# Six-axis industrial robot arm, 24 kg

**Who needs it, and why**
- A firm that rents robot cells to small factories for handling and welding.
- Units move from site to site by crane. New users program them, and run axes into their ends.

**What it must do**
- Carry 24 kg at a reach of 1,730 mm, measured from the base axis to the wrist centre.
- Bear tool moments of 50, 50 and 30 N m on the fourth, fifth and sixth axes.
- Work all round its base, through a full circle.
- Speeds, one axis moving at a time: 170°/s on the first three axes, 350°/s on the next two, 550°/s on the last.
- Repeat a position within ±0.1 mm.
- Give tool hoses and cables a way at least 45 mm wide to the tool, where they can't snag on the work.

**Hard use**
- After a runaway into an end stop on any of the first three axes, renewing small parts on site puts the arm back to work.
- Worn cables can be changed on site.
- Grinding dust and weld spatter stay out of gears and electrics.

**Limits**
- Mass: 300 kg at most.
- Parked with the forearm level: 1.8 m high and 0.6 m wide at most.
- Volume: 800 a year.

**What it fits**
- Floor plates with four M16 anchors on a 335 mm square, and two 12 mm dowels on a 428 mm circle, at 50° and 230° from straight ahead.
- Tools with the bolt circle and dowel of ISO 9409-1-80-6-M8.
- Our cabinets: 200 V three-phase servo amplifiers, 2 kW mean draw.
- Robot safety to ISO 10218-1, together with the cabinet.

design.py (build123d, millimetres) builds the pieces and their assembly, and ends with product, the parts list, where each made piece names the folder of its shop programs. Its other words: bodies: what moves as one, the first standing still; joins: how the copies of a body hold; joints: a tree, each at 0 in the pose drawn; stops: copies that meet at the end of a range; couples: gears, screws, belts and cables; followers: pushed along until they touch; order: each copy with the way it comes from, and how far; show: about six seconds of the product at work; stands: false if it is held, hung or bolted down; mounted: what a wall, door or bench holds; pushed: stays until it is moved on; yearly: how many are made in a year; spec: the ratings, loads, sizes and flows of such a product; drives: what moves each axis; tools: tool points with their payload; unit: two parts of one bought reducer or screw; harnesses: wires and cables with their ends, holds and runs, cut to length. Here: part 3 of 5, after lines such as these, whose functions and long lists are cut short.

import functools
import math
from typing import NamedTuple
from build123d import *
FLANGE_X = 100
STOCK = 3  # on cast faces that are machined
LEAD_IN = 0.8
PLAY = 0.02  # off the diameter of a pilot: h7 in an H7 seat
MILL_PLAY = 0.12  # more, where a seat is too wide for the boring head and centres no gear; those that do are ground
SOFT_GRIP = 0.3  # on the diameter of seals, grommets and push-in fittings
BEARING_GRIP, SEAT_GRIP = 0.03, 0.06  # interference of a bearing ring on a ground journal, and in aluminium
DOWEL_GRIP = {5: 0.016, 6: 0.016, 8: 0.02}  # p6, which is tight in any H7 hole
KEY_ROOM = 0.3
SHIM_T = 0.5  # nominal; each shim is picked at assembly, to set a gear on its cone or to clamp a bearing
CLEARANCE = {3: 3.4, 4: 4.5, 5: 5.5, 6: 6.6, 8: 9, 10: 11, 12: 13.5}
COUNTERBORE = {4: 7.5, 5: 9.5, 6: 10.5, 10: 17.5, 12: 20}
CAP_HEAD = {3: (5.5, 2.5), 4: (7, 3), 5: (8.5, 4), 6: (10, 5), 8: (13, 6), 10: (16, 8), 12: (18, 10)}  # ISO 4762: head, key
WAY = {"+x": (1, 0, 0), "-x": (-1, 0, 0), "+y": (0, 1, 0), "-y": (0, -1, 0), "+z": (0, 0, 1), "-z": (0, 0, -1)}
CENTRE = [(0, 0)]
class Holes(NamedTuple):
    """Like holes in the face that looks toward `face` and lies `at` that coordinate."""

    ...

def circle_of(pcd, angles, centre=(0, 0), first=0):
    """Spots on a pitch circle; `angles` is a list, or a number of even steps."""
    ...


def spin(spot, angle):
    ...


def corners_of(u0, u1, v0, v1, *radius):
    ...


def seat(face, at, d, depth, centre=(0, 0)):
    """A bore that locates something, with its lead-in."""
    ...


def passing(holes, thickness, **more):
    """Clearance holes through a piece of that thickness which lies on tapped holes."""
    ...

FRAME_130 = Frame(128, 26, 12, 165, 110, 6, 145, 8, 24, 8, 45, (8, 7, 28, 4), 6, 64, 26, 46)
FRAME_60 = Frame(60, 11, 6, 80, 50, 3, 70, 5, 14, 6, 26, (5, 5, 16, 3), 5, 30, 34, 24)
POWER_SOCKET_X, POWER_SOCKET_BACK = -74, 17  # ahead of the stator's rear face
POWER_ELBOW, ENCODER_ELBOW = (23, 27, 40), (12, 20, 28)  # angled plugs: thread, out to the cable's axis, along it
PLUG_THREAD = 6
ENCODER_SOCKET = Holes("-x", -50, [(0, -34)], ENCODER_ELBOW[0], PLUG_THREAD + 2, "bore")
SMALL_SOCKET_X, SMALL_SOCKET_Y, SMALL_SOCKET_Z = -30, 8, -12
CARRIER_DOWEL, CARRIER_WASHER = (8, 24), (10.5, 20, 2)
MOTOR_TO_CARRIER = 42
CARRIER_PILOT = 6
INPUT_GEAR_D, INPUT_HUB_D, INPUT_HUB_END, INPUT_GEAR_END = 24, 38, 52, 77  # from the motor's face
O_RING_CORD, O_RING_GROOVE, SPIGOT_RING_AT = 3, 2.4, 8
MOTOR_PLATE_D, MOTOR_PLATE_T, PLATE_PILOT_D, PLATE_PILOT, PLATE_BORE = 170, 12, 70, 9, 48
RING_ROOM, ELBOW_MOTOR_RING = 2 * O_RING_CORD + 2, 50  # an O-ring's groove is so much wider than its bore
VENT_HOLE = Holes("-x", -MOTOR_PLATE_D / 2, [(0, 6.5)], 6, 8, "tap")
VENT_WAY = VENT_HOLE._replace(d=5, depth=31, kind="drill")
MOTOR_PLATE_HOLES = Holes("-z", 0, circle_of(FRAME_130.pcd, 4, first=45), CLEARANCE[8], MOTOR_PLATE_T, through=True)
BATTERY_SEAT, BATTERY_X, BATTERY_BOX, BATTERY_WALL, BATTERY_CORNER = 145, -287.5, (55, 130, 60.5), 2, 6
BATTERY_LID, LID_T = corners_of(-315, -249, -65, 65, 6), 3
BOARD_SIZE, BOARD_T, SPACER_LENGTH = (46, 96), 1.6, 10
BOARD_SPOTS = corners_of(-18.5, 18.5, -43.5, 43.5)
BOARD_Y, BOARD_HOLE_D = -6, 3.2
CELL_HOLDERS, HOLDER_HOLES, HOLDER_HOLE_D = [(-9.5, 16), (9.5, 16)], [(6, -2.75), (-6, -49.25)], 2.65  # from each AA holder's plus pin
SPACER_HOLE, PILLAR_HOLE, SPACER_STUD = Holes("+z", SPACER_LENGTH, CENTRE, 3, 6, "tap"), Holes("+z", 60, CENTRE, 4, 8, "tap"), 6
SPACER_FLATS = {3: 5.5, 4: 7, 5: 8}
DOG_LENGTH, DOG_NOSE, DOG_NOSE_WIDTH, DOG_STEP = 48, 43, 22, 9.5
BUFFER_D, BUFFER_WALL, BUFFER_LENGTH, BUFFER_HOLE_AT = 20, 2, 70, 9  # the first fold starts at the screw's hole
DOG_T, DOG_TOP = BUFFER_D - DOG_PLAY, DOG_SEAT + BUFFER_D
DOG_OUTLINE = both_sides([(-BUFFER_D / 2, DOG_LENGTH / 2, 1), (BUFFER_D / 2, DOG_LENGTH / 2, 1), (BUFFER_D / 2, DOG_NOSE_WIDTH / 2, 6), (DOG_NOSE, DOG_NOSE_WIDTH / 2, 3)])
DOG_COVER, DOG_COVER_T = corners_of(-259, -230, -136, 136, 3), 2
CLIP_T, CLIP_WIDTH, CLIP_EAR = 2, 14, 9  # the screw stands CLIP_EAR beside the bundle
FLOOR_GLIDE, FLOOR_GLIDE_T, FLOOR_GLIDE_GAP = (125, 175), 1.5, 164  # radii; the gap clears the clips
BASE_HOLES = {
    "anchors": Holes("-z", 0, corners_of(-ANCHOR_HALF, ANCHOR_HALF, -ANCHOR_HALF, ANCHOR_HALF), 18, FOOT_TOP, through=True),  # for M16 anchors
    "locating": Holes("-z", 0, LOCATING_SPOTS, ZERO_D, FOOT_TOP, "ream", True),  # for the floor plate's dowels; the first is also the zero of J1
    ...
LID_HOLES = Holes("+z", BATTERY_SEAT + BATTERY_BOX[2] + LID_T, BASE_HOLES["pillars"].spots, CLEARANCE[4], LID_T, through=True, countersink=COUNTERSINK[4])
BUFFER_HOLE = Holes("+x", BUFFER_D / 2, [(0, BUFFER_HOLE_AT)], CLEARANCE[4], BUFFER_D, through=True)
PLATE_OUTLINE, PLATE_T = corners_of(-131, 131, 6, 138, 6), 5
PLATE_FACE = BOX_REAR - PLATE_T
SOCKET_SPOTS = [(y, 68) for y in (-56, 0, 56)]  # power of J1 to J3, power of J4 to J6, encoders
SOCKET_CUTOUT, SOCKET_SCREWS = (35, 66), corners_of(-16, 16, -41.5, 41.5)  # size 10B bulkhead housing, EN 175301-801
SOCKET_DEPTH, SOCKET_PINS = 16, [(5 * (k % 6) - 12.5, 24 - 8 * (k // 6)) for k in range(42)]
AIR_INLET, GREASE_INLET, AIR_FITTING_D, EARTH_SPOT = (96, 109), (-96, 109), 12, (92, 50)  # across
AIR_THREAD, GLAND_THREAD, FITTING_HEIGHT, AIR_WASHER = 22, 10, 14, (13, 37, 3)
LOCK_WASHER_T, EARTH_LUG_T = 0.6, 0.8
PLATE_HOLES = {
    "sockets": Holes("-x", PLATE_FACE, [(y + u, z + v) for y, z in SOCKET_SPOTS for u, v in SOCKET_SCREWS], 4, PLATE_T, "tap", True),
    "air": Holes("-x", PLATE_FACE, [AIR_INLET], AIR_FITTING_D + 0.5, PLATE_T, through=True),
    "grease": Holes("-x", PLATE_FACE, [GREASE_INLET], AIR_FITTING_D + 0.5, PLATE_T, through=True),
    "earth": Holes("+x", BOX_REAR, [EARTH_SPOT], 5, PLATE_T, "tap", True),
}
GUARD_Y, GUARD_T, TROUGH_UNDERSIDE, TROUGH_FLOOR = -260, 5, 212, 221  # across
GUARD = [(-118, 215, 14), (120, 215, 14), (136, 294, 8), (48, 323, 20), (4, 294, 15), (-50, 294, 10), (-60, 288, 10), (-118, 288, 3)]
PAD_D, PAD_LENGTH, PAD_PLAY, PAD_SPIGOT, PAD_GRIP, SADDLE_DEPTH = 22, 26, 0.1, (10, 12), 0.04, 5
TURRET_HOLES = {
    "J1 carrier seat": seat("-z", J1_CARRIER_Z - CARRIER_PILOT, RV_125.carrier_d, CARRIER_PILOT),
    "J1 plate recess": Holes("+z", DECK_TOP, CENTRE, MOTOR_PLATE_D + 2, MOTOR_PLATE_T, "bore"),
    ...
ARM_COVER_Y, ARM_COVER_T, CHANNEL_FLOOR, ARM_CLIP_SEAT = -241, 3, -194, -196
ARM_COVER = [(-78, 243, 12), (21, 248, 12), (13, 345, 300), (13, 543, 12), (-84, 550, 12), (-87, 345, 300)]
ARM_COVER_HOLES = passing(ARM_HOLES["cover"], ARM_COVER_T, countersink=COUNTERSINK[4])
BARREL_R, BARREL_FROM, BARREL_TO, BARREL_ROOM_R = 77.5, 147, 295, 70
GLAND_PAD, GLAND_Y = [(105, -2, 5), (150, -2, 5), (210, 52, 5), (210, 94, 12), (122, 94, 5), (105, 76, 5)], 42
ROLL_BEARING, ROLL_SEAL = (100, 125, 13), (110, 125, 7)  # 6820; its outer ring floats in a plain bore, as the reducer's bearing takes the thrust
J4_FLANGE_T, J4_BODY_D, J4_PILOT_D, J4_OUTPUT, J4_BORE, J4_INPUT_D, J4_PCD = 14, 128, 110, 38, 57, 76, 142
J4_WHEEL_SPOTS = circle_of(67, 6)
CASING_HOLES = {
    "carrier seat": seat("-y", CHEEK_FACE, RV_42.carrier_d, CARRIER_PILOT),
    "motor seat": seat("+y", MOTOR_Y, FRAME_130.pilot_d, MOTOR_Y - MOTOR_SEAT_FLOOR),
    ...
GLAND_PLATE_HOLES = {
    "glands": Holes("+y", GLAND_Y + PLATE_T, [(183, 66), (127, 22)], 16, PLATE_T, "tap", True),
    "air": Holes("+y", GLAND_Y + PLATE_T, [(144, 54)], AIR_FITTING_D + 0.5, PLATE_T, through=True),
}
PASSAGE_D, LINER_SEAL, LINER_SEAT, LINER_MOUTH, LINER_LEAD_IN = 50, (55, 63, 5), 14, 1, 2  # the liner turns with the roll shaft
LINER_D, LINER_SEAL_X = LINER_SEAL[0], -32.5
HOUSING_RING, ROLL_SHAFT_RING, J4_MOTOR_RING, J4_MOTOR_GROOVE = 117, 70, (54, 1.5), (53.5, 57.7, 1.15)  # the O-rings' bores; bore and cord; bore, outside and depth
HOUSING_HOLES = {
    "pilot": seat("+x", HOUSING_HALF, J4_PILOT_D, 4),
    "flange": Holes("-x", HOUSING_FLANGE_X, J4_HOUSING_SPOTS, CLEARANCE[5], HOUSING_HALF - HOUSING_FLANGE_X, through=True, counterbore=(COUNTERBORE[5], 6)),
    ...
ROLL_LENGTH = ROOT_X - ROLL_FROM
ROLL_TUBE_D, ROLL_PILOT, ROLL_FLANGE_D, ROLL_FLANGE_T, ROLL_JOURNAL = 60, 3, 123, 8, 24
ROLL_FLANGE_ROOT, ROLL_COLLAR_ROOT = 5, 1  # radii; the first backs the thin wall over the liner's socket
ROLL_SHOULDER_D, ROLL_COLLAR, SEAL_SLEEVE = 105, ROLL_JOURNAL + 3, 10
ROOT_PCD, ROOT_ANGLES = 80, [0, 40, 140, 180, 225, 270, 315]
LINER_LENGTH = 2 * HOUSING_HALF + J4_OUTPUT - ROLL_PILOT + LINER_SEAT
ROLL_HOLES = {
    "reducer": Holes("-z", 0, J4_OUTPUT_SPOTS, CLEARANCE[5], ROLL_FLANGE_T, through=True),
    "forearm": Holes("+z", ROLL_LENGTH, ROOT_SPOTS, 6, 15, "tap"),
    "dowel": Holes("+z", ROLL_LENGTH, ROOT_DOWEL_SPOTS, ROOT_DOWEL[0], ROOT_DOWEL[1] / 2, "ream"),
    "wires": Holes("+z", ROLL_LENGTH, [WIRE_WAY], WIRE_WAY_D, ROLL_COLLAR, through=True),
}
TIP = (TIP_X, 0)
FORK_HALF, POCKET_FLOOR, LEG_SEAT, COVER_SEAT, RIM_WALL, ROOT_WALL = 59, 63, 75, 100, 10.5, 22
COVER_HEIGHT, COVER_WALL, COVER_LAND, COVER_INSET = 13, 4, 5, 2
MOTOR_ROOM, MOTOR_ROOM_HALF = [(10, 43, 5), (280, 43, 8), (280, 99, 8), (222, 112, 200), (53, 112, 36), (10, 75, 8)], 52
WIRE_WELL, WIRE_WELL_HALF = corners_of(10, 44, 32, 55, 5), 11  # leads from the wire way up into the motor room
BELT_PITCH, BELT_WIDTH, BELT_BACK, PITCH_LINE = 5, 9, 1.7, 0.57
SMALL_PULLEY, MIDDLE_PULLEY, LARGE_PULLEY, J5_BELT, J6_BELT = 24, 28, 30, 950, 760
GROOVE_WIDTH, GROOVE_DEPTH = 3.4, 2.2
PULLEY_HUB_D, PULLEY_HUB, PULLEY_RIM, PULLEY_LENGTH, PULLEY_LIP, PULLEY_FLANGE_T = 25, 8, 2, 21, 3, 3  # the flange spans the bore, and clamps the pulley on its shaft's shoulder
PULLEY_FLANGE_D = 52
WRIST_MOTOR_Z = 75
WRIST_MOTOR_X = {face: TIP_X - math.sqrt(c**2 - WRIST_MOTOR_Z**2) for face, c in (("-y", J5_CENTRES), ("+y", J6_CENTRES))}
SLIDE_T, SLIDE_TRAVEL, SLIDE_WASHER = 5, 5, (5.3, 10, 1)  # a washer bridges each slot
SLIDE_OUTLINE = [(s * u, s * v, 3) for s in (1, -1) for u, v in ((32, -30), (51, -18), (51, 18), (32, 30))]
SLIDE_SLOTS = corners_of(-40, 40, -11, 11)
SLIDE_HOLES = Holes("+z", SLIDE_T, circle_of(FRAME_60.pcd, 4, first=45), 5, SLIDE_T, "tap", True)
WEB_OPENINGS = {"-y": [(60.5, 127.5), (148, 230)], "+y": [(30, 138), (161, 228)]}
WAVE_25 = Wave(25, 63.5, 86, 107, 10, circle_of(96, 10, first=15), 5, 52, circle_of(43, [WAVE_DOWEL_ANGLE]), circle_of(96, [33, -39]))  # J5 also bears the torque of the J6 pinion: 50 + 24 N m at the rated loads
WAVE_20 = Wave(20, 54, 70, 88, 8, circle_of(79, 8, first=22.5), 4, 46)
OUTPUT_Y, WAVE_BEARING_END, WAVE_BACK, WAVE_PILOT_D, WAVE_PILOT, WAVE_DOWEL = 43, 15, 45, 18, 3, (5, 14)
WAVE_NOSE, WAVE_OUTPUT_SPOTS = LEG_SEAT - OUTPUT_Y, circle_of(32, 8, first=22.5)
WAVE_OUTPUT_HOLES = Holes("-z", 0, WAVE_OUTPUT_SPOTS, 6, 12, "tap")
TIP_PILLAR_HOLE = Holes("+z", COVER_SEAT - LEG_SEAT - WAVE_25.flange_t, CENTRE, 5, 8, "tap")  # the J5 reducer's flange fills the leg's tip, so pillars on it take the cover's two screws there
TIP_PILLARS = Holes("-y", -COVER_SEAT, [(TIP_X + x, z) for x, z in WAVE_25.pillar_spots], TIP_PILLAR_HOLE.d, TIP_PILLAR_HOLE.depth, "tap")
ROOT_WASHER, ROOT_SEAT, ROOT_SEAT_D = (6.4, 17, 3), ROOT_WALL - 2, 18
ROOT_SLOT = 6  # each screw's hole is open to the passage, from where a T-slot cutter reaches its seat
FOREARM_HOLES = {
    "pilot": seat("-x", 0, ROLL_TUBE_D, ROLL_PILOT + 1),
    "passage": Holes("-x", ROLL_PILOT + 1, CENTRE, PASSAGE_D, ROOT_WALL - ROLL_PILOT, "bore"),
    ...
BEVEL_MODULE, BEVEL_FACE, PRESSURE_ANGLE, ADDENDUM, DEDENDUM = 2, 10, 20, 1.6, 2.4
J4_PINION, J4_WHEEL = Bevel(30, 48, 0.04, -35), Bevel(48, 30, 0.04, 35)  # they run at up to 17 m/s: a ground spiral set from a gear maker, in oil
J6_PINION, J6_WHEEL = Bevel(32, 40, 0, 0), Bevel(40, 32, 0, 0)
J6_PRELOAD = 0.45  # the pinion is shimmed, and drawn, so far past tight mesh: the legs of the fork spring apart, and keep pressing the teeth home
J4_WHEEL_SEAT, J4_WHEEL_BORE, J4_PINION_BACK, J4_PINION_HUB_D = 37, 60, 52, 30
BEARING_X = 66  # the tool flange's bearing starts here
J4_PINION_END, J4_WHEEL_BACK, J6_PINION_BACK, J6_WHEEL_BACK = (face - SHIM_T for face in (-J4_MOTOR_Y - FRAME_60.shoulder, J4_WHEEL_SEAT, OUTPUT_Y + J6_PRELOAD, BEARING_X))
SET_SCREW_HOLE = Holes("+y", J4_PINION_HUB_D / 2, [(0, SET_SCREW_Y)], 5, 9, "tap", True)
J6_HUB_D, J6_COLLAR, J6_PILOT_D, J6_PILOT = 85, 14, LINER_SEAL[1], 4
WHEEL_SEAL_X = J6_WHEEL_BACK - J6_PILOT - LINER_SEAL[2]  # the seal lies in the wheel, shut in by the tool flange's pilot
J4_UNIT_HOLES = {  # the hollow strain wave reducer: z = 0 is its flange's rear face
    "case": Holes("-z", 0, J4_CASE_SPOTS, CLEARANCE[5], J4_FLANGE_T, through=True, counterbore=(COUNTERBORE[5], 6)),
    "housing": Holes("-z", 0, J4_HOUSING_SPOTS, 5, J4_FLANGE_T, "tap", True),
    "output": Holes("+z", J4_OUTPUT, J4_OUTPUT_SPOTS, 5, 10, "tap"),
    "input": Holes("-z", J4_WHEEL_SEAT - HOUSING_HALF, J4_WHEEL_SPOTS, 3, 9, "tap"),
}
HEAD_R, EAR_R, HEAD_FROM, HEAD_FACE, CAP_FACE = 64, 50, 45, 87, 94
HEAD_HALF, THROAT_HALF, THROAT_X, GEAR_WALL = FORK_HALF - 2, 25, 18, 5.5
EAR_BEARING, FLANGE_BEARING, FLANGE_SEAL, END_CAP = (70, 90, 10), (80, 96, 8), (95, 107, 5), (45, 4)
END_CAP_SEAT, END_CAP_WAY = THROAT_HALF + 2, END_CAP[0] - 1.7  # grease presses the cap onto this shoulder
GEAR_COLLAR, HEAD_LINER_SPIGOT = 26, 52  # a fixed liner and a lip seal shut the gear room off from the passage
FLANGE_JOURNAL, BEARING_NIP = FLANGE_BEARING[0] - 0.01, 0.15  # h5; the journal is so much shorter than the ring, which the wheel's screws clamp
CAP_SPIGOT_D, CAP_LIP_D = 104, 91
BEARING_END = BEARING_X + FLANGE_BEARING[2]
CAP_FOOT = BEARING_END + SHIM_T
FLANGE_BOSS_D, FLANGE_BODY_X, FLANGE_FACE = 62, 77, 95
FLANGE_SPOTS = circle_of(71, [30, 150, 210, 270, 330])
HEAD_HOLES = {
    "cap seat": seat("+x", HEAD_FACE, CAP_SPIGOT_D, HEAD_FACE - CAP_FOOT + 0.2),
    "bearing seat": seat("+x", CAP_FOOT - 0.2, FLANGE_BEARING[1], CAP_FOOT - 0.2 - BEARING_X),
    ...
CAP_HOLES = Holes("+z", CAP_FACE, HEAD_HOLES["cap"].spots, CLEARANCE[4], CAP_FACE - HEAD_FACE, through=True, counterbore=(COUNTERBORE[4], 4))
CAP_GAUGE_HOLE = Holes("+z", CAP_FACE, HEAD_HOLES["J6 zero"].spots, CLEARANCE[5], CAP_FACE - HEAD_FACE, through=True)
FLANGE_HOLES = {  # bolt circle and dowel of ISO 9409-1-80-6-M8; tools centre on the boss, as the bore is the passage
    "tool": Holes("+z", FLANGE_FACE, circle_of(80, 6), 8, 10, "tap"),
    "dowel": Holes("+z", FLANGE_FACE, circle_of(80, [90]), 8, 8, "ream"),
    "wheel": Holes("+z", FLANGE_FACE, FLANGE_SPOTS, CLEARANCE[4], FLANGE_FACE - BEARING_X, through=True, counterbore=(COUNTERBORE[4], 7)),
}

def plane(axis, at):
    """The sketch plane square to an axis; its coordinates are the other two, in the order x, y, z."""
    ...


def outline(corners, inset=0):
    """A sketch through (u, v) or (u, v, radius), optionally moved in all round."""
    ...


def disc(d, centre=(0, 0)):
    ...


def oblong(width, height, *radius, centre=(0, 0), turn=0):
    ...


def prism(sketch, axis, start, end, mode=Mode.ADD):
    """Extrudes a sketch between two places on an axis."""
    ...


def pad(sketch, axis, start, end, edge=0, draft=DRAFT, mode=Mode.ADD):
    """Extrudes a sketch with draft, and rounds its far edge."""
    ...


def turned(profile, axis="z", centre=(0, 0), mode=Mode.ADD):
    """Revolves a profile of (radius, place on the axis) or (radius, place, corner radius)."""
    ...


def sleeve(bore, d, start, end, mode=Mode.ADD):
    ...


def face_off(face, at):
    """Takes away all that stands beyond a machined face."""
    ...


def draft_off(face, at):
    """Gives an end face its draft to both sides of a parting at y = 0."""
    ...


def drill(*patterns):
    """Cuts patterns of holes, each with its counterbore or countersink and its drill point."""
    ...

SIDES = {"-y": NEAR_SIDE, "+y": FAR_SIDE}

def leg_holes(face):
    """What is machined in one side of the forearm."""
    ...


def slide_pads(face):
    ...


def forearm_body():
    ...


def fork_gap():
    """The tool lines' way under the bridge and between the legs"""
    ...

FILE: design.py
@functools.cache
def motor_room():
    """The hollow of the bridge, with the openings for both motors"""
    with BuildPart() as room:
        prism(outline(MOTOR_ROOM), "y", -MOTOR_ROOM_HALF, MOTOR_ROOM_HALF)
        prism(outline(WIRE_WELL), "y", -WIRE_WELL_HALF, WIRE_WELL_HALF)
        for face, openings in WEB_OPENINGS.items():
            for start, end in openings:
                low, high = WRIST_MOTOR_Z - 31.5, WRIST_MOTOR_Z + 31.5
                pad(outline([(start, low, 6), (end, low, 6), (end, high, 10), (start, high, 6 if start > 50 else 38)]), "y", sum(WAY[face]) * (MOTOR_ROOM_HALF - 1), sum(WAY[face]) * 80)
    return room.part


def make_forearm():
    with BuildPart() as forearm:
        add(forearm_body())
        add([fork_gap(), motor_room()], mode=Mode.SUBTRACT)
        face_off("-x", 0)
        for face in SIDES:
            sign = sum(WAY[face])
            face_off(face, sign * COVER_SEAT)
            for land in slide_pads(face):
                prism(land, "y", sign * LEG_SEAT, sign * (LEG_SEAT + STOCK), Mode.SUBTRACT)
            drill(*leg_holes(face).values())
        drill(*FOREARM_HOLES.values())
        for width, start in ((ROOT_SLOT, 0), (ROOT_SEAT_D, ROOT_SEAT)):
            with BuildSketch(plane("x", start)):
                with Locations([Rot(0, 0, angle) * Pos(ROOT_PCD / 4, 0) for angle in ROOT_ANGLES]):
                    SlotCenterToCenter(ROOT_PCD / 2, width)
            extrude(amount=ROOT_WALL - start, mode=Mode.SUBTRACT)
    return forearm.part


@functools.cache
def side_cover_casting(face):
    sign = sum(WAY[face])
    with BuildPart() as casting:
        pad(outline(SIDES[face], COVER_INSET), "y", sign * (COVER_SEAT - 2), sign * (COVER_SEAT + COVER_HEIGHT), 3, 2)
        pad(outline(SIDES[face], RIM_WALL + 2), "y", sign * (COVER_SEAT - 2), sign * (COVER_SEAT + COVER_HEIGHT - COVER_WALL), 2, 2, Mode.SUBTRACT)
        for spot in TIP_PILLARS.spots if face == TIP_PILLARS.face else []:
            pad(disc(16.5, spot), "y", sign * (COVER_SEAT + COVER_HEIGHT - COVER_WALL), sign * (COVER_SEAT - 2), draft=2)
    return casting.part


def side_cover_holes(face):
    threads = [leg_holes(face)["cover"]] + [TIP_PILLARS] * (face == TIP_PILLARS.face)
    return [passing(holes, COVER_HEIGHT, counterbore=(10, COVER_HEIGHT - COVER_LAND)) for holes in threads]


def side_cover(face):
    with BuildPart() as cover:
        add(side_cover_casting(face))
        face_off("+y" if face == "-y" else "-y", sum(WAY[face]) * COVER_SEAT)
        drill(*side_cover_holes(face))
    return cover.part


def make_right_cover():
    return side_cover("-y")


def make_left_cover():
    return side_cover("+y")

# ======== Wrist head

@functools.cache
def head_body():
    front, side = HEAD_FACE + STOCK, HEAD_HALF + 2
    with BuildPart() as body:
        turned([(0, 8), (EAR_R - 3, 8), (EAR_R + 3, HEAD_FROM - 2, 8), (HEAD_R, HEAD_FROM + 8, 4), (HEAD_R, front + 1), (0, front + 1)], "x")
        draft_off("+x", front)
        for face in SIDES:
            sign = sum(WAY[face])
            face_off(face, sign * side)
            pad(disc(2 * EAR_R + 2), "y", 0, sign * side)
            pad(disc(27, (66, 31)), "y", sign * 30, sign * (HEAD_HALF - 1), 2, 2)
            pad(oblong(34, 21, 3, centre=(65, -43)), "y", sign * 20, sign * (HEAD_HALF - 3), 2, 2)
        pad(disc(HEAD_HOLES["pinion room"].d - 5), "y", side, THROAT_HALF + GEAR_WALL + 2, 3, 2, Mode.SUBTRACT)
        pad(disc(WAVE_25.nose_d - 3), "y", -side, -OUTPUT_Y - 6, 3, 2, Mode.SUBTRACT)
    return body.part


@functools.cache
def head_room():
    """The throat between the ears, the passage and the bevel wheel's room"""
    wall, passage, collar = THROAT_X + 4.5, HEAD_LINER_SPIGOT / 2 - 2, HEAD_HOLES["collar"].at
    with BuildPart() as room:
        prism(outline(corners_of(-EAR_R - 20, THROAT_X, -THROAT_HALF, THROAT_HALF)), "z", -EAR_R - 20, EAR_R + 20)
        prism(disc(END_CAP_WAY + 0.5), "y", -THROAT_HALF, THROAT_HALF)
        turned([(0, THROAT_X), (passage, THROAT_X), (passage, collar), (29, collar), (31.5, wall), (33, wall), (42.5, 29), (42.5, 42), (45, 48), (45, HEAD_FACE + 25), (0, HEAD_FACE + 25)], "x")
    return room.part


def make_wrist_head():
    with BuildPart() as head:
        add(head_body())
        add(head_room(), mode=Mode.SUBTRACT)
        face_off("+x", HEAD_FACE)
        face_off("+y", HEAD_HALF)
        face_off("-y", -HEAD_HALF)
        drill(*HEAD_HOLES.values())
    return head.part


# ======== Turned pieces

def motor_plate_profile():
    r, pilot, recess, floor, end = MOTOR_PLATE_D / 2, (PLATE_PILOT_D - PLAY) / 2, FRAME_130.pilot_d / 2, FRAME_130.pilot + 2, MOTOR_PLATE_T + PLATE_PILOT
    groove = recess + RING_ROOM / 2
    return [(groove, 0), (r - LEAD_IN, 0), (r, LEAD_IN), (r, MOTOR_PLATE_T), (pilot, MOTOR_PLATE_T), (pilot, end - LEAD_IN), (pilot - LEAD_IN, end),
            (PLATE_BORE / 2, end), (PLATE_BORE / 2, floor), (recess, floor), (recess, O_RING_GROOVE + LEAD_IN), (recess + LEAD_IN, O_RING_GROOVE), (groove, O_RING_GROOVE)]


def make_motor_plate():
    with BuildPart() as plate:
        turned(motor_plate_profile())
        drill(MOTOR_PLATE_HOLES, VENT_WAY)
        drill(VENT_HOLE)
    return plate.part


def stop_pad_profile():
    r, spigot, end = (PAD_D - PAD_PLAY) / 2, (PAD_SPIGOT[0] + PAD_GRIP) / 2, -PAD_SPIGOT[1]
    return [(0, end), (spigot - LEAD_IN, end), (spigot, end + LEAD_IN), (spigot, 0), (r - LEAD_IN, 0), (r, LEAD_IN), (r, PAD_LENGTH - LEAD_IN), (r - LEAD_IN, PAD_LENGTH), (0, PAD_LENGTH)]


def make_stop_pad():
    with BuildPart() as buffer:
        turned(stop_pad_profile())
    return buffer.part


def roll_shaft_profile():
    pilot, journal, flange = (ROLL_TUBE_D - PLAY) / 2, (ROLL_BEARING[0] + BEARING_GRIP) / 2, ROLL_FLANGE_D / 2
    bore, neck, shoulder, end = PASSAGE_D / 2, ROLL_LENGTH - ROLL_COLLAR, ROLL_LENGTH - ROLL_JOURNAL, ROLL_LENGTH + ROLL_PILOT
    socket = [(bore, LINER_SEAT - ROLL_PILOT), (LINER_D / 2, LINER_SEAT - ROLL_PILOT), (LINER_D / 2, LEAD_IN - ROLL_PILOT), (LINER_D / 2 + LEAD_IN, -ROLL_PILOT)]
    return [*socket, (pilot - LEAD_IN, -ROLL_PILOT), (pilot, LEAD_IN - ROLL_PILOT), (pilot, 0), (flange, 0), (flange, ROLL_FLANGE_T),
            (ROLL_TUBE_D / 2, ROLL_FLANGE_T, ROLL_FLANGE_ROOT), (ROLL_TUBE_D / 2, neck, ROLL_COLLAR_ROOT), (ROLL_SHOULDER_D / 2, neck), (ROLL_SHOULDER_D / 2, shoulder), (journal, shoulder),
            (journal, ROLL_LENGTH - LEAD_IN), (journal - LEAD_IN, ROLL_LENGTH), (pilot, ROLL_LENGTH), (pilot, end - LEAD_IN), (pilot - LEAD_IN, end), (bore, end)]


def make_roll_shaft():
    with BuildPart() as shaft:
        turned(roll_shaft_profile())
        drill(*ROLL_HOLES.values())
    return shaft.part


def seal_sleeve_profile():
    bore, r = ROLL_BEARING[0] / 2, ROLL_SEAL[0] / 2
    return [(bore + LEAD_IN, 0), (ROLL_SHOULDER_D / 2, 0), (r, LEAD_IN), (r, SEAL_SLEEVE - LINER_LEAD_IN), (r - LEAD_IN, SEAL_SLEEVE), (bore, SEAL_SLEEVE), (bore, LEAD_IN)]


def make_seal_sleeve():
    """Pressed on behind the roll bearing, it locks that ring and gives the seal a hard track."""
    with BuildPart() as track:
        turned(seal_sleeve_profile())
    return track.part


def liner_profile():
    bore, r = PASSAGE_D / 2, LINER_D / 2 - PLAY
    return [(bore + LINER_MOUTH, 0), (r - LEAD_IN, 0), (r, LINER_LEAD_IN), (r, LINER_LENGTH - LEAD_IN), (r - LEAD_IN, LINER_LENGTH), (bore, LINER_LENGTH), (bore, LINER_MOUTH)]


def make_liner():
    with BuildPart() as liner:
        turned(liner_profile())
    return liner.part


def head_liner_profile():
    bore, spigot, r, end = PASSAGE_D / 2, HEAD_LINER_SPIGOT / 2 - PLAY, LINER_D / 2 - PLAY, WHEEL_SEAL_X + LINER_SEAL[2]
    return [(bore + 0.4, THROAT_X), (spigot, THROAT_X), (spigot, GEAR_COLLAR), (r, GEAR_COLLAR), (r, end - LINER_LEAD_IN), (r - LEAD_IN, end), (bore + LEAD_IN, end), (bore, end - LEAD_IN), (bore, THROAT_X + LINER_MOUTH)]


def make_head_liner():
    with BuildPart() as liner:
        turned(head_liner_profile())
    return liner.part


def tool_flange_profile():
    bore, pilot, journal, body, boss = PASSAGE_D / 2, (J6_PILOT_D - PLAY) / 2, FLANGE_JOURNAL / 2, FLANGE_SEAL[0] / 2, FLANGE_BOSS_D / 2
    rear, start = BEARING_X - J6_PILOT, BEARING_X + BEARING_NIP
    return [(bore, rear), (pilot - LEAD_IN, rear), (pilot, rear + LEAD_IN), (pilot, start), (journal - LEAD_IN, start), (journal, start + LEAD_IN), (journal, BEARING_END),
            (J6_HUB_D / 2, BEARING_END), (J6_HUB_D / 2, FLANGE_BODY_X), (body - LEAD_IN, FLANGE_BODY_X), (body, FLANGE_BODY_X + 2 * LEAD_IN), (body, FLANGE_FACE - LEAD_IN), (body - LEAD_IN, FLANGE_FACE),
            (boss, FLANGE_FACE), (boss, FLANGE_X - LEAD_IN), (boss - LEAD_IN, FLANGE_X), (bore + LEAD_IN, FLANGE_X), (bore, FLANGE_X - LEAD_IN)]


def make_tool_flange():
    with BuildPart() as flange:
        turned(tool_flange_profile())
        drill(*FLANGE_HOLES.values())
    return flange.part


def bearing_cap_profile():
    spigot, lip, room, seal, floor = (CAP_SPIGOT_D - PLAY - MILL_PLAY) / 2, CAP_LIP_D / 2, FLANGE_SEAL[0] / 2 + 1, FLANGE_SEAL[1] / 2, CAP_FACE - FLANGE_SEAL[2]
    return [(lip, CAP_FOOT), (spigot - LEAD_IN, CAP_FOOT), (spigot, CAP_FOOT + LEAD_IN), (spigot, HEAD_FACE), (HEAD_R, HEAD_FACE), (HEAD_R, CAP_FACE - LEAD_IN), (HEAD_R - LEAD_IN, CAP_FACE),
            (seal + LEAD_IN, CAP_FACE), (seal, CAP_FACE - LEAD_IN), (seal, floor), (room, floor), (room, FLANGE_BODY_X - 0.5), (lip, FLANGE_BODY_X - 0.5)]


def make_bearing_cap():
    with BuildPart() as cap:
        turned(bearing_cap_profile())
        face_off("+x", HEAD_HALF)
        face_off("-x", -HEAD_HALF)
        drill(CAP_HOLES, CAP_GAUGE_HOLE)
    return cap.part


# ======== Gears and pulleys

def keyway(frame, start, end):
    """The hub's keyway of DIN 6885, toward -x."""
    width, height, _, sunk = frame.key
    prism(outline(corners_of(-(frame.shaft_d / 2 + height - sunk + KEY_ROOM), 0, -width / 2, width / 2)), "z", start, end, Mode.SUBTRACT)


def on_cone(gear, across, height, toe=False):
    """A point at the heel or the toe, beside the middle of the first tooth gap and above the pitch cone."""
    pitch = Vector(gear.teeth, 0, -gear.mate) * (BEVEL_MODULE / 2)
    point = pitch + Vector(gear.mate, 0, gear.teeth).normalized() * height + (0, across, 0)
    return point * (1 - BEVEL_FACE / pitch.length) if toe else point


def gap_flank(gear, height):
    """Half the width of a tooth gap at the heel, on the involute of the back cone."""
    pitch_r = BEVEL_MODULE * gear.teeth / 2 * math.hypot(gear.teeth, gear.mate) / gear.mate
    at_pitch = math.radians(PRESSURE_ANGLE)
    here = math.acos(pitch_r * math.cos(at_pitch) / (pitch_r + height))
    return (pitch_r + height) * ((math.pi * BEVEL_MODULE / 2 + gear.backlash) / (2 * pitch_r) + math.tan(here) - here - math.tan(at_pitch) + at_pitch)


def first_gap(gear):
    return 180 / gear.teeth if gear.teeth < gear.mate else 0


def bevel_rim(gear):
    """The blank's outline round the teeth: toe root, toe tip, heel tip, heel root."""
    under = -DEDENDUM - 0.4
    return [(p.X, p.Z) for p in (on_cone(gear, 0, h, toe) for h, toe in ((under, True), (ADDENDUM, True), (ADDENDUM, False), (under, False)))]


def gap_arcs(gear, scale=1):
    """A tooth gap's flank, round root and flank, at the heel or at that share of the way from the apex to it."""
    left, right = ([on_cone(gear, side * gap_flank(gear, h), h) * scale for h in (-ADDENDUM, 0, ADDENDUM + 0.1)] for side in (-1, 1))
    return [Edge.make_three_point_arc(*points) for points in (left[::-1], (left[0], on_cone(gear, 0, -DEDENDUM) * scale, right[0]), right)]


def cut_bevel_teeth(gear):
    twist, sections = math.degrees(math.tan(math.radians(gear.spiral))) * math.hypot(gear.teeth, gear.mate) / gear.teeth, []
    for scale in (0.79, 0.89, 0.99, 1.09):
        arcs = gap_arcs(gear, scale)
        sections.append(Wire([*arcs, Edge.make_line(arcs[2] @ 1, arcs[0] @ 0)]).rotate(Axis.Z, twist * math.log(scale)))
    with PolarLocations(0, gear.teeth, first_gap(gear)):
        add(Solid.make_loft(sections), mode=Mode.SUBTRACT)


def gear_profile(gear):
    """The turned blank: toe face, teeth, back and hub, and the bore with its lead-in."""
    rim, collar = bevel_rim(gear)[:3 if gear == J6_WHEEL else 4], J6_COLLAR - BEARING_X
    toe, root = rim[0][1], rim[-1][0]
    bore, back = {
        J4_PINION: (FRAME_60.shaft_d, [(root, -J4_PINION_BACK), (J4_PINION_HUB_D / 2, -J4_PINION_BACK), (J4_PINION_HUB_D / 2, -J4_PINION_END)]),
        J4_WHEEL: (J4_WHEEL_BORE, [(root, -J4_WHEEL_BACK)]),
        J6_PINION: (WAVE_PILOT_D, [(root, -J6_PINION_BACK)]),
        J6_WHEEL: (J6_PILOT_D, [(root, collar), (J6_HUB_D / 2, collar), (J6_HUB_D / 2, -J6_WHEEL_BACK)]),
    }[gear]
    r, end = bore / 2, back[-1][1]
    inside = [(r, -WHEEL_SEAL_X), (LINER_D / 2 + 0.5, -WHEEL_SEAL_X), (LINER_D / 2 + 0.5, toe)] if gear == J6_WHEEL else [(r, toe)]
    return [*rim, *back, (r + LEAD_IN, end), (r, end + LEAD_IN), *inside]


def bevel_gear(gear):
    with BuildPart() as bevel:
        turned(gear_profile(gear))
        cut_bevel_teeth(gear)
        if gear == J4_PINION:
            keyway(FRAME_60, -J4_PINION_END, 0)
        drill(gear_holes(gear))
    return bevel.part


def make_j4_bevel_pinion():
    return bevel_gear(J4_PINION)


def make_j4_bevel_wheel():
    return bevel_gear(J4_WHEEL)


def make_j6_bevel_pinion():
    return bevel_gear(J6_PINION)


def make_j6_bevel_wheel():
    return bevel_gear(J6_WHEEL)


def gear_holes(gear):
    face = bevel_rim(gear)[0][1]
    return {J4_PINION: SET_SCREW_HOLE,
            J4_WHEEL: Holes("+z", face, J4_WHEEL_SPOTS, CLEARANCE[3], J4_WHEEL_BACK + face, through=True),
            J6_PINION: Holes("+z", face, WAVE_OUTPUT_SPOTS, CLEARANCE[6], J6_PINION_BACK + face, through=True, counterbore=(COUNTERBORE[6], 4 + J6_PRELOAD)),
            J6_WHEEL: Holes("-z", -J6_WHEEL_BACK, FLANGE_SPOTS, 4, 10, "tap")}[gear]


def pulley_radius(teeth):
    return teeth * BELT_PITCH / (2 * math.pi) - PITCH_LINE


def pulley_profile(teeth):
    r, bore, hub, rim = pulley_radius(teeth), FRAME_60.shaft_d / 2, PULLEY_HUB_D / 2, PULLEY_HUB + PULLEY_RIM
    return [(bore + LEAD_IN, 0), (hub, 0), (hub, PULLEY_HUB), (r + PULLEY_LIP, PULLEY_HUB), (r + PULLEY_LIP, rim), (r, rim), (r, PULLEY_LENGTH), (bore, PULLEY_LENGTH), (bore, LEAD_IN)]


def pulley(teeth):
    r, rim = pulley_radius(teeth), PULLEY_HUB + PULLEY_RIM
    with BuildPart() as wheel:
        turned(pulley_profile(teeth))
        with BuildSketch(Plane.XY.offset(rim)):
            with PolarLocations(r, teeth):
                SlotOverall(2 * GROOVE_DEPTH, GROOVE_WIDTH)
        extrude(amount=PULLEY_LENGTH - rim, mode=Mode.SUBTRACT)
        keyway(FRAME_60, 0, PULLEY_LENGTH)
    return wheel.part


def make_small_pulley():
    return pulley(SMALL_PULLEY)


def make_middle_pulley():
    return pulley(MIDDLE_PULLEY)


def make_large_pulley():
    return pulley(LARGE_PULLEY)


# ======== Sheet, plate and tube

def make_pulley_flange():
    with BuildPart() as flange:
        with BuildSketch():
            Circle(PULLEY_FLANGE_D / 2)
            Circle(CLEARANCE[FRAME_60.end_screw] / 2, mode=Mode.SUBTRACT)
        extrude(amount=PULLEY_FLANGE_T)
    return flange.part


def shim(bore, d, spots=(), screw=0):
    with BuildPart() as ring:
        with BuildSketch():
            Circle(d / 2)
            Circle(bore / 2, mode=Mode.SUBTRACT)
            if screw:
                with Locations(spots):
                    Circle(CLEARANCE[screw] / 2, mode=Mode.SUBTRACT)
        extrude(amount=SHIM_T)
    return ring.part


def make_gear_shim():
    return shim(WAVE_PILOT_D + 0.5, WAVE_20.output_d, WAVE_OUTPUT_SPOTS, 6)


def make_j4_pinion_shim():
    return shim(FRAME_60.shaft_d + 0.1, FRAME_60.shaft_d + 6)


def make_j4_wheel_shim():
    return shim(J4_WHEEL_BORE + 0.5, J4_INPUT_D, J4_WHEEL_SPOTS, 3)


def make_j6_wheel_shim():
    return shim(J6_PILOT_D + 0.5, J6_HUB_D, FLANGE_SPOTS, 4)


def make_bearing_shim():
    return shim(CAP_LIP_D, FLANGE_BEARING[1] - 0.4)


def make_motor_slide():
    with BuildPart() as slide:
        with BuildSketch():
            add(outline(SLIDE_OUTLINE))
            Circle(FRAME_60.pilot_d / 2 + 0.2, mode=Mode.SUBTRACT)
            with Locations(SLIDE_SLOTS):
                SlotCenterToCenter(SLIDE_TRAVEL, CLEARANCE[5], mode=Mode.SUBTRACT)
        extrude(amount=SLIDE_T)
        drill(SLIDE_HOLES)
    return slide.part


def make_connector_plate():
    with BuildPart() as plate:
        with BuildSketch(plane("x", PLATE_FACE)):
            add(outline(PLATE_OUTLINE))
            with Locations(SOCKET_SPOTS):
                RectangleRounded(*SOCKET_CUTOUT, 2, mode=Mode.SUBTRACT)
        extrude(amount=PLATE_T)
        drill(passing(BASE_HOLES["plate"], PLATE_T), *PLATE_HOLES.values())
    return plate.part


def make_gland_plate():
    with BuildPart() as plate:
        prism(outline(GLAND_PAD, 1), "y", GLAND_Y, GLAND_Y + PLATE_T)
        drill(passing(CASING_HOLES["gland plate"], PLATE_T), *GLAND_PLATE_HOLES.values())
    return plate.part


def make_battery_box():
    depth, width, height = BATTERY_BOX
    with BuildPart() as box:
        with BuildSketch():
            RectangleRounded(depth, width, BATTERY_CORNER)
            RectangleRounded(depth - 2 * BATTERY_WALL, width - 2 * BATTERY_WALL, BATTERY_CORNER - BATTERY_WALL, mode=Mode.SUBTRACT)
        extrude(amount=height)
    return box.part


def make_battery_lid():
    with BuildPart() as lid:
        prism(outline(BATTERY_LID), "z", LID_HOLES.at - LID_T, LID_HOLES.at)
        drill(LID_HOLES)
    return lid.part


def make_battery_board():
    with BuildPart() as board:
        with BuildSketch():
            Rectangle(*BOARD_SIZE)
            with Locations(BOARD_SPOTS):
                Circle(BOARD_HOLE_D / 2, mode=Mode.SUBTRACT)
            with Locations(CELL_HOLDERS), Locations(HOLDER_HOLES):
                Circle(HOLDER_HOLE_D / 2, mode=Mode.SUBTRACT)
        extrude(amount=BOARD_T)
    return board.part


def make_stop_dog():
    with BuildPart() as dog:
        prism(outline(DOG_OUTLINE), "z", 0, DOG_T)
        prism(outline(corners_of(BUFFER_D / 2, DOG_NOSE, -DOG_LENGTH / 2, DOG_LENGTH / 2)), "z", 0, DOG_STEP, Mode.SUBTRACT)
    return dog.part


def make_dog_buffer():
    with BuildPart() as buffer:
        sleeve(BUFFER_D - 2 * BUFFER_WALL, BUFFER_D, 0, BUFFER_LENGTH)
        drill(BUFFER_HOLE)
    return buffer.part


def make_dog_cover():
    with BuildPart() as cover:
        prism(outline(DOG_COVER), "z", DOG_TOP, DOG_TOP + DOG_COVER_T)
        drill(passing(BASE_HOLES["dog cover"], DOG_COVER_T), passing(BASE_HOLES["buffers"], BUFFER_D + DOG_COVER_T))
    return cover.part


def make_floor_glide():
    inner, outer = FLOOR_GLIDE
    with BuildPart() as glide:
        with BuildSketch():
            Circle(outer)
            Circle(inner, mode=Mode.SUBTRACT)
            with Locations((outer, 0)):
                Rectangle(outer, FLOOR_GLIDE_GAP, mode=Mode.SUBTRACT)
        extrude(amount=FLOOR_GLIDE_T)
    return glide.part


def make_cable_guard():
    with BuildPart() as guard:
        prism(outline(GUARD), "y", GUARD_Y - GUARD_T, GUARD_Y)
        drill(passing(TURRET_HOLES["guard"], GUARD_T))
    return guard.part


def make_arm_cover():
    with BuildPart() as cover:
        prism(outline(ARM_COVER), "y", ARM_COVER_Y - ARM_COVER_T, ARM_COVER_Y)
        drill(ARM_COVER_HOLES)
    return cover.part


# ======== Bought: servo motors

def motor_section(frame):
    """Square, with a notch for the screw at each corner."""
    half, flat = frame.square / 2, frame.square / 2 - frame.notch
    corner = [(half, flat), (flat + 0.45 * frame.notch, flat), (flat, flat + 0.45 * frame.notch), (flat, half)]
    return outline([spin(spot, quarter) for quarter in range(0, 360, 90) for spot in corner])


def keyed_end(frame, lift=0):
    """Keyseat and tapped hole in a shaft's end."""
    add(Pos(0, 0, lift) * make_key(frame), mode=Mode.SUBTRACT)
    drill(end_hole(frame, lift))


def end_hole(frame, lift=0):
    return Holes("+z", frame.shaft + lift, CENTRE, frame.end_screw, 2.5 * frame.end_screw, "tap")


def make_key(frame):
    width, height, length, sunk = frame.key
    with BuildPart() as key:
        with BuildSketch(Plane.YZ.offset(sunk - frame.shaft_d / 2)):
            with Locations((0, (frame.shoulder + frame.shaft) / 2)):
                SlotOverall(length, width, rotation=90)
        extrude(amount=-height)
    return key.part


def power_socket(length):
    return Holes("-x", POWER_SOCKET_X, [(0, POWER_SOCKET_BACK - length)], POWER_ELBOW[0], PLUG_THREAD + 2, "bore")


def make_stator(frame, length):
    with BuildPart() as stator:
        with BuildSketch():
            Rectangle(frame.square, frame.square)
            Circle(frame.corner_d / 2, mode=Mode.INTERSECT)
            with PolarLocations(frame.pcd / 2, 4, 45):
                Circle(CLEARANCE[frame.screw] / 2, mode=Mode.SUBTRACT)
        extrude(amount=-frame.flange)
        prism(motor_section(frame), "z", -length, -frame.flange)
        prism(disc(frame.pilot_d - PLAY), "z", 0, frame.pilot)
        if frame == FRAME_130:
            prism(oblong(40, 30, 3, centre=(0, POWER_SOCKET_BACK - length)), "x", POWER_SOCKET_X + 4, -frame.square / 2)
            prism(oblong(28, 28, 3, centre=(0, POWER_SOCKET_BACK - length)), "x", POWER_SOCKET_X, POWER_SOCKET_X + 4)
            drill(power_socket(length))
        prism(disc(frame.shaft_d + 6.05), "z", -length, frame.pilot, Mode.SUBTRACT)
        prism(disc(frame.rotor_d + 1), "z", frame.flange - length, -frame.flange, Mode.SUBTRACT)
    return stator.part


def make_rotor(frame, length):
    """Shaft, magnets, brake disc and code disc."""
    brake, code = -length - frame.brake / 3, -length - frame.brake - frame.encoder / 3
    with BuildPart() as rotor:
        prism(disc(frame.shaft_d), "z", code, frame.shaft)
        chamfer(rotor.edges().sort_by(Axis.Z)[-1], 0.5)
        prism(disc(frame.shaft_d + 6), "z", -length, frame.shoulder)
        prism(disc(frame.rotor_d), "z", frame.flange - length + 0.1, -frame.flange - 0.1)
        prism(disc(frame.rotor_d + 8), "z", brake - 2, brake + 2)
        prism(disc(frame.rotor_d - 4), "z", code - 1, code)
        keyed_end(frame)
    return rotor.part


def make_brake(frame):
    with BuildPart() as brake:
        prism(motor_section(frame), "z", -frame.brake, 0)
        prism(disc(frame.shaft_d + 8), "z", -frame.brake, 0, Mode.SUBTRACT)
        prism(disc(frame.rotor_d + 10), "z", -frame.brake / 3 - 2.2, -frame.brake / 3 + 2.2, Mode.SUBTRACT)
    return brake.part


def make_encoder(frame):
    with BuildPart() as encoder:
        if frame == FRAME_130:
            with BuildSketch():
                Circle(43)
                with PolarLocations(42, 4, 28):
                    Circle(9)
            extrude(amount=-frame.encoder / 2)
            pad(disc(80), "z", -frame.encoder / 2, -frame.encoder, 3, 3)
            prism(outline(corners_of(ENCODER_SOCKET.at + 4, 0, -24, 24, 3)), "z", 1 - frame.encoder, 0)
            prism(disc(18, ENCODER_SOCKET.spots[0]), "x", ENCODER_SOCKET.at, ENCODER_SOCKET.at + 4)
            drill(ENCODER_SOCKET)
        else:
            pad(oblong(50, 50, 13), "z", 0, -frame.encoder, 2)
            for y in (-SMALL_SOCKET_Y, SMALL_SOCKET_Y):
                prism(oblong(13, 10, centre=(y, SMALL_SOCKET_Z)), "x", SMALL_SOCKET_X, -20)
        prism(disc(frame.rotor_d - 2), "z", -frame.encoder / 3 - 2, 0, Mode.SUBTRACT)
    return encoder.part


# ======== Bought: reducers

def ring_groove(bore, start):
    sleeve(bore - 1, bore + 2 * O_RING_CORD + 1, start, start + O_RING_GROOVE, Mode.SUBTRACT)


def carrier_holes(unit):
    return Holes("-z", 0, unit.carrier_spots, unit.carrier_screw, 21, "tap")


def carrier_races(unit, play):
    """Where the main bearings part carrier and case; the cycloid discs are drawn with the case."""
    r, hub, front, rear = unit.carrier_d / 2 - 4 + play, INPUT_GEAR_D / 2 + 1.7 + play, 20 + play, unit.length - 20 - play
    return [(r, front), (r - 4, front), (r - 4, front + 11), (hub, front + 11), (hub, rear), (r, rear)]


def make_reducer_carrier(unit):
    r, inner = (unit.carrier_d - PLAY) / 2, unit.carrier_d / 2 - 4
    with BuildPart() as carrier:
        turned([(0, 0), (r - LEAD_IN, 0), (r, LEAD_IN), (r, CARRIER_PILOT + 1), (inner, CARRIER_PILOT + 1), *carrier_races(unit, 0), (inner, unit.length), (0, unit.length)])
        sleeve(0, INPUT_HUB_D + 3, 0, INPUT_HUB_END - MOTOR_TO_CARRIER + 2, Mode.SUBTRACT)
        sleeve(0, INPUT_GEAR_D + 1, 0, INPUT_GEAR_END - MOTOR_TO_CARRIER + 8, Mode.SUBTRACT)
        ring_groove(unit.face_ring, 0)
        drill(carrier_holes(unit), Holes("-z", 0, unit.dowel_spots, CARRIER_DOWEL[0], CARRIER_DOWEL[1] / 2 + 1, "ream"))
    return carrier.part

def make_reducer_case(unit):
    bore, body, flange, spigot, start = unit.carrier_d / 2 - 3.95, unit.body_d / 2, unit.flange_d / 2, (unit.spigot_d - PLAY) / 2, CARRIER_PILOT + 2
    with BuildPart() as case:
        turned([(bore, start), *carrier_races(unit, 0.05), (bore, unit.spigot_to), (spigot - LEAD_IN, unit.spigot_to), (spigot, unit.spigot_to - LEAD_IN), (spigot, unit.flange_to),
                (flange, unit.flange_to), (flange, unit.flange_from), (body, unit.flange_from), (body, start)])
        sleeve(unit.spigot_ring, unit.spigot_d, unit.flange_to + SPIGOT_RING_AT - 2, unit.flange_to + SPIGOT_RING_AT + 2, Mode.SUBTRACT)
        drill(Holes("-z", unit.flange_from, unit.case_spots, CLEARANCE[unit.case_screw], unit.flange_to - unit.flange_from, through=True))
    return case.part


def make_input_gear():
    with BuildPart() as gear:
        sleeve(CLEARANCE[FRAME_130.end_screw], INPUT_HUB_D, FRAME_130.shoulder, INPUT_HUB_END)
        sleeve(CLEARANCE[FRAME_130.end_screw], INPUT_GEAR_D, INPUT_HUB_END, INPUT_GEAR_END)
        drill(seat("-z", FRAME_130.shoulder, FRAME_130.shaft_d, FRAME_130.shaft - FRAME_130.shoulder + 1))
        keyway(FRAME_130, FRAME_130.shoulder, FRAME_130.shaft)
    return gear.part


def make_j4_reducer_case():
    bore, pilot, body = J4_INPUT_D / 2 + 0.05, (J4_PILOT_D - PLAY) / 2, (J4_BODY_D - PLAY) / 2
    with BuildPart() as case:
        turned([(bore, 0), (pilot - 4, 0), (pilot - 4, -3), (pilot, -3), (pilot, 0), (BARREL_R, 0), (BARREL_R, J4_FLANGE_T), (body, J4_FLANGE_T), (body, 29), (body - 1, 30),
                (60.05, 30), (60.05, 26.05), (61.55, 26.05), (61.55, 21.95), (50, 21.95), (50, 8), (bore, 8)])
        ring_groove(HOUSING_RING, 0)
        drill(J4_UNIT_HOLES["case"], J4_UNIT_HOLES["housing"])
    return case.part


def make_j4_flexspline():
    bore, flange = J4_BORE / 2, ROLL_FLANGE_D / 2
    with BuildPart() as output:
        turned([(bore, 22), (48.5, 22), (48.5, 9), (49.95, 9), (49.95, 22), (61.5, 22), (61.5, 26), (60, 26), (60, 31), (flange, 31), (flange, J4_OUTPUT), (bore, J4_OUTPUT)])
        ring_groove(ROLL_SHAFT_RING, J4_OUTPUT - O_RING_GROOVE)
        drill(seat("+z", J4_OUTPUT, ROLL_TUBE_D, ROLL_PILOT + 1), J4_UNIT_HOLES["output"])
    return output.part


def make_j4_wave_generator():
    face = J4_UNIT_HOLES["input"].at
    with BuildPart() as generator:
        sleeve(J4_BORE, J4_WHEEL_BORE - PLAY, face - 4, face)
        sleeve(J4_BORE, J4_INPUT_D, face, 21.9)
        sleeve(J4_BORE, 96.9, 8.1, 20)
        drill(J4_UNIT_HOLES["input"])
    return generator.part


def output_race(unit, play):
    """Where the crossed rollers part output and case; they are drawn as a bead on the output."""
    r = unit.output_d / 2 + play
    return [(r, 7 - play), (r + 5, 7 - play), (r + 5, 12 + play), (r, 12 + play), (r, WAVE_BEARING_END - play), (unit.cup_d / 2 + play, WAVE_BEARING_END - play)]


def pillar_holes(unit):
    return Holes("+z", WAVE_NOSE + unit.flange_t, unit.pillar_spots, TIP_PILLAR_HOLE.d, unit.flange_t, "tap", True)


def make_wrist_reducer_case(unit):
    bore, nose, flange, cup, back = unit.output_d / 2 + 0.05, (unit.nose_d - PLAY) / 2, unit.flange_d / 2, unit.cup_d / 2 + 0.05, WAVE_NOSE + unit.flange_t
    start, boss = HEAD_HALF - EAR_BEARING[2] - OUTPUT_Y, unit.nose_d / 2 - 2
    with BuildPart() as case:
        turned([(bore, start), (nose - 0.5, start), (nose, start + 0.5), (nose, WAVE_NOSE), (flange, WAVE_NOSE), (flange, back), (boss, back), (boss, WAVE_BACK), (14, WAVE_BACK), (14, WAVE_NOSE + 5),
                (10.05, WAVE_NOSE + 5), (10.05, WAVE_NOSE + 2), (cup, WAVE_NOSE + 2), *output_race(unit, 0.05)[::-1]])
        drill(Holes("+z", back, unit.case_spots, CLEARANCE[unit.case_screw], unit.flange_t, through=True), pillar_holes(unit))
    return case.part


def make_wrist_flexspline(unit):
    pilot, r, cup, mouth = (WAVE_PILOT_D - PLAY) / 2, unit.output_d / 2, unit.cup_d / 2, WAVE_NOSE + 1.9
    with BuildPart() as output:
        turned([(0, -WAVE_PILOT), (pilot, -WAVE_PILOT), (pilot, 0), (r, 0), *output_race(unit, 0), (cup, mouth), (cup - 1, mouth), (cup - 1, WAVE_BEARING_END + 2), (0, WAVE_BEARING_END + 2)])
        drill(WAVE_OUTPUT_HOLES, Holes("-z", 0, unit.dowel_spots, WAVE_DOWEL[0], WAVE_DOWEL[1] / 2 + 1, "ream"))
    return output.part


def make_wrist_wave_generator(unit):
    with BuildPart() as generator:
        sleeve(0, unit.cup_d - 2.1, WAVE_NOSE - 8, WAVE_NOSE + 1.9)
        sleeve(0, 20, WAVE_BEARING_END + 2.1, WAVE_NOSE + FRAME_60.shoulder)
        sleeve(0, FRAME_60.shaft_d, WAVE_NOSE, WAVE_NOSE + FRAME_60.shaft)
        keyed_end(FRAME_60, WAVE_NOSE)
    return generator.part


# ======== Bought: bearings, seals, belts, screws and fittings

def make_bearing_ring(size, outer):
    """One ring of a bearing; the rolling elements are drawn as a bead on the inner one."""
    bore, d, width = size
    middle, bead = (bore + d) / 2, (d - bore) / 4
    with BuildPart() as ring:
        if outer:
            sleeve(middle + 0.06, d, 0, width)
            sleeve(middle, middle + bead + 0.06, width / 4 - 0.03, 3 * width / 4 + 0.03, Mode.SUBTRACT)
        else:
            sleeve(bore, middle, 0, width)
            sleeve(bore, middle + bead, width / 4, 3 * width / 4)
    return ring.part


def make_lip_seal(size):
    lip, r, width = size[0] / 2, (size[1] + SOFT_GRIP) / 2, size[2]
    with BuildPart() as seal:
        turned([(r, 0), (r, width), (lip + 1, width), (lip - 0.2, 1.5), (lip + 1.2, 1), (lip + 2.2, width - 1.5), (r - 1.5, width - 1.5), (r - 1.5, 0)])
    return seal.part


def make_o_ring(bore, cord=O_RING_CORD):
    with BuildPart() as ring:
        Torus((bore + cord) / 2, cord / 2)
    return ring.part


def make_end_cap():
    with BuildPart() as cap:
        sleeve(0, END_CAP[0] + SOFT_GRIP, 0, END_CAP[1])
        chamfer(cap.edges().filter_by(GeomType.CIRCLE), 0.5)
    return cap.part


def make_belt(face, teeth, driven):
    """The back of a timing belt round both pulleys, in the forearm's coordinates."""
    motor, tip = Vector(WRIST_MOTOR_X[face], WRIST_MOTOR_Z), Vector(TIP)
    along = (tip - motor).normalized()
    wrap = math.degrees(math.acos((pulley_radius(teeth) - pulley_radius(driven)) / (tip - motor).length))
    edge = LEG_SEAT + FRAME_60.shoulder + PULLEY_HUB + PULLEY_RIM + 1
    with BuildPart() as belt:
        for more, mode in ((BELT_BACK, Mode.ADD), (0, Mode.SUBTRACT)):
            rear = [motor + along.rotate(Axis.Z, a) * (pulley_radius(teeth) + more) for a in (wrap, 180, -wrap)]
            front = [tip + along.rotate(Axis.Z, a) * (pulley_radius(driven) + more) for a in (-wrap, 0, wrap)]
            loop = Wire([Edge.make_three_point_arc(*rear), Edge.make_line(rear[2], front[0]), Edge.make_three_point_arc(*front), Edge.make_line(front[2], rear[0])])
            prism(Face(loop), "y", *sorted(sum(WAY[face]) * y for y in (edge, edge + BELT_WIDTH)), mode)
    return belt.part


@functools.cache
def make_screw(standard, d, length):
    """Cap, button, countersunk or set screw, or a screw plug, with its hexagon socket."""
    r, (head, key) = d / 2, CAP_HEAD[d]
    top = {"ISO4762": [(r, 0), (head / 2, 0), (head / 2, 0.9 * d), (head / 2 - 0.1 * d, d), (0, d)],
           "ISO7380": [(r, 0), (0.95 * d, 0), (0.95 * d, 0.1 * d), (0.7 * d, 0.55 * d, 0.4 * d), (0, 0.55 * d)],
           "ISO10642": [(r, -0.62 * d), (1.12 * d, 0), (0, 0)],
           "ISO4026": [(r, 0), (0, 0)],
           "sealing screw plug": [(r, 0), (r + 2, 0), (r + 2, 3), (0, 3)]}[standard]
    with BuildPart() as screw:
        turned([(0, -length), (r - 0.1 * d, -length), (r, 0.1 * d - length), *top])
        with BuildSketch(Plane.XY.offset(top[-1][1])):
            RegularPolygon((key if standard == "ISO4762" else 0.55 * d) / 2, 6, major_radius=False)
        extrude(amount=-0.45 * d, mode=Mode.SUBTRACT)
    return screw.part


def make_vent_plug():
    """A screw plug with a relief valve in its bore."""
    with BuildPart() as plug:
        add(make_screw(PLUG, HOUSING_HOLES["vent"].d, 8))
        sleeve(0, 5, -8, -3, Mode.SUBTRACT)
    return plug.part


def hexagon(across_flats, start, end, mode=Mode.ADD):
    prism(outline(circle_of(across_flats / math.cos(math.pi / 6), 6, first=30)), "z", start, end, mode)


def make_spacer(hole):
    with BuildPart() as spacer:
        hexagon(SPACER_FLATS[hole.d], 0, hole.at)
        sleeve(0, hole.d, -SPACER_STUD, 0)
        drill(hole)
    return spacer.part


def make_lock_nut():
    with BuildPart() as nut:
        hexagon(18, 0, 6)
        sleeve(0, AIR_FITTING_D, 0, 6, Mode.SUBTRACT)
    return nut.part


def make_lock_washer():
    with BuildPart() as washer:
        sleeve(5.3, 10, 0, LOCK_WASHER_T)
        with PolarLocations(5, 10):
            Box(2.4, 0.8, 2 * LOCK_WASHER_T, mode=Mode.SUBTRACT)
    return washer.part


def make_socket(pins):
    with BuildPart() as socket:
        prism(oblong(43, 93, 4), "z", 0, 4)
        pad(oblong(43, 73, 5), "z", 4, 18, 1)
        for end in (-1, 1):
            prism(oblong(20, 7, 2, centre=(0, end * 38)), "z", 7, 18)
        prism(oblong(SOCKET_CUTOUT[0] - 1, SOCKET_CUTOUT[1] - 1, 3), "z", -SOCKET_DEPTH, 0)
        prism(oblong(*SOCKET_CUTOUT, 3), "z", 10, 18, Mode.SUBTRACT)
        drill(Holes("+z", 4, SOCKET_SCREWS, CLEARANCE[4], 4, through=True), Holes("+z", 10, pins, 2.5, 6, "bore"))
    return socket.part


def make_fitting(d, thread, across_flats, height, bore):
    """A cable gland or a bulkhead air fitting."""
    with BuildPart() as fitting:
        sleeve(0, d, -thread, 0)
        hexagon(across_flats, 0, 0.7 * height)
        pad(disc(across_flats - 2), "z", 0.7 * height, height, 2)
        sleeve(0, bore, -thread, height, Mode.SUBTRACT)
    return fitting.part


def make_grease_nipple():
    """A bulkhead fitting with a cone nipple of DIN 71412."""
    with BuildPart() as nipple:
        sleeve(0, AIR_FITTING_D, -AIR_THREAD, 0)
        hexagon(17, 0, 5)
        turned([(0, 5), (3.5, 5), (2.4, 8), (3.25, 10.5, 2), (2, 13), (0, 13)])
        sleeve(0, 2, -AIR_THREAD, 13, Mode.SUBTRACT)
    return nipple.part


def make_angled_plug(d, rise, length):
    """It stands on its socket along z, and the cable leaves along x."""
    with BuildPart() as plug:
        sleeve(0, d, -PLUG_THREAD, 0)
        hexagon(d + 4, 0, 8)
        pad(disc(d + 2), "z", 8, rise + d / 2 + 3, 3)
        pad(disc(d - 1, (0, rise)), "x", 0, length, 2, 3)
    return plug.part


def make_grommet(d, length, bore, collar=2, lip=2.5, tongue=()):
    """A grommet, a blanking plug or a conduit fitting; its collar lies on z = 0, and its tongue fills a slot toward -y."""
    r = (d + SOFT_GRIP) / 2
    with BuildPart() as grommet:
        turned([(bore / 2, -length), (d / 2 - 0.5, -length), (r, 0.5 - length), (r, 0), (d / 2 + lip, 0), (d / 2 + lip, collar, 1), (bore / 2, collar)])
        if tongue:
            width, reach = tongue
            prism(outline(corners_of(-width / 2, width / 2, -reach, -bore / 2 - 0.5)), "z", -length, 0)
    return grommet.part


def make_clip(d, screw):
    """A cushioned P-clip, DIN 3016: its screw is at the origin and the bundle runs along y."""
    centre = (d / 2 + CLIP_EAR, d / 2 + CLIP_T)
    with BuildPart() as clip:
        prism(disc(d + 2 * CLIP_T, centre), "y", -CLIP_WIDTH / 2, CLIP_WIDTH / 2)
        prism(outline(corners_of(-screw - 1, centre[0], 0, CLIP_T)), "y", -CLIP_WIDTH / 2, CLIP_WIDTH / 2)
        prism(disc(d, centre), "y", -CLIP_WIDTH / 2, CLIP_WIDTH / 2, Mode.SUBTRACT)
        drill(Holes("+z", CLIP_T, CENTRE, CLEARANCE[screw], CLIP_T, through=True))
    return clip.part


def make_dowel(d, length):
    """Hardened and ground; its middle is the origin."""
    with BuildPart() as dowel:
        Cylinder((d + DOWEL_GRIP[d]) / 2, length)
        chamfer(dowel.edges().filter_by(GeomType.CIRCLE), 0.5)
    return dowel.part
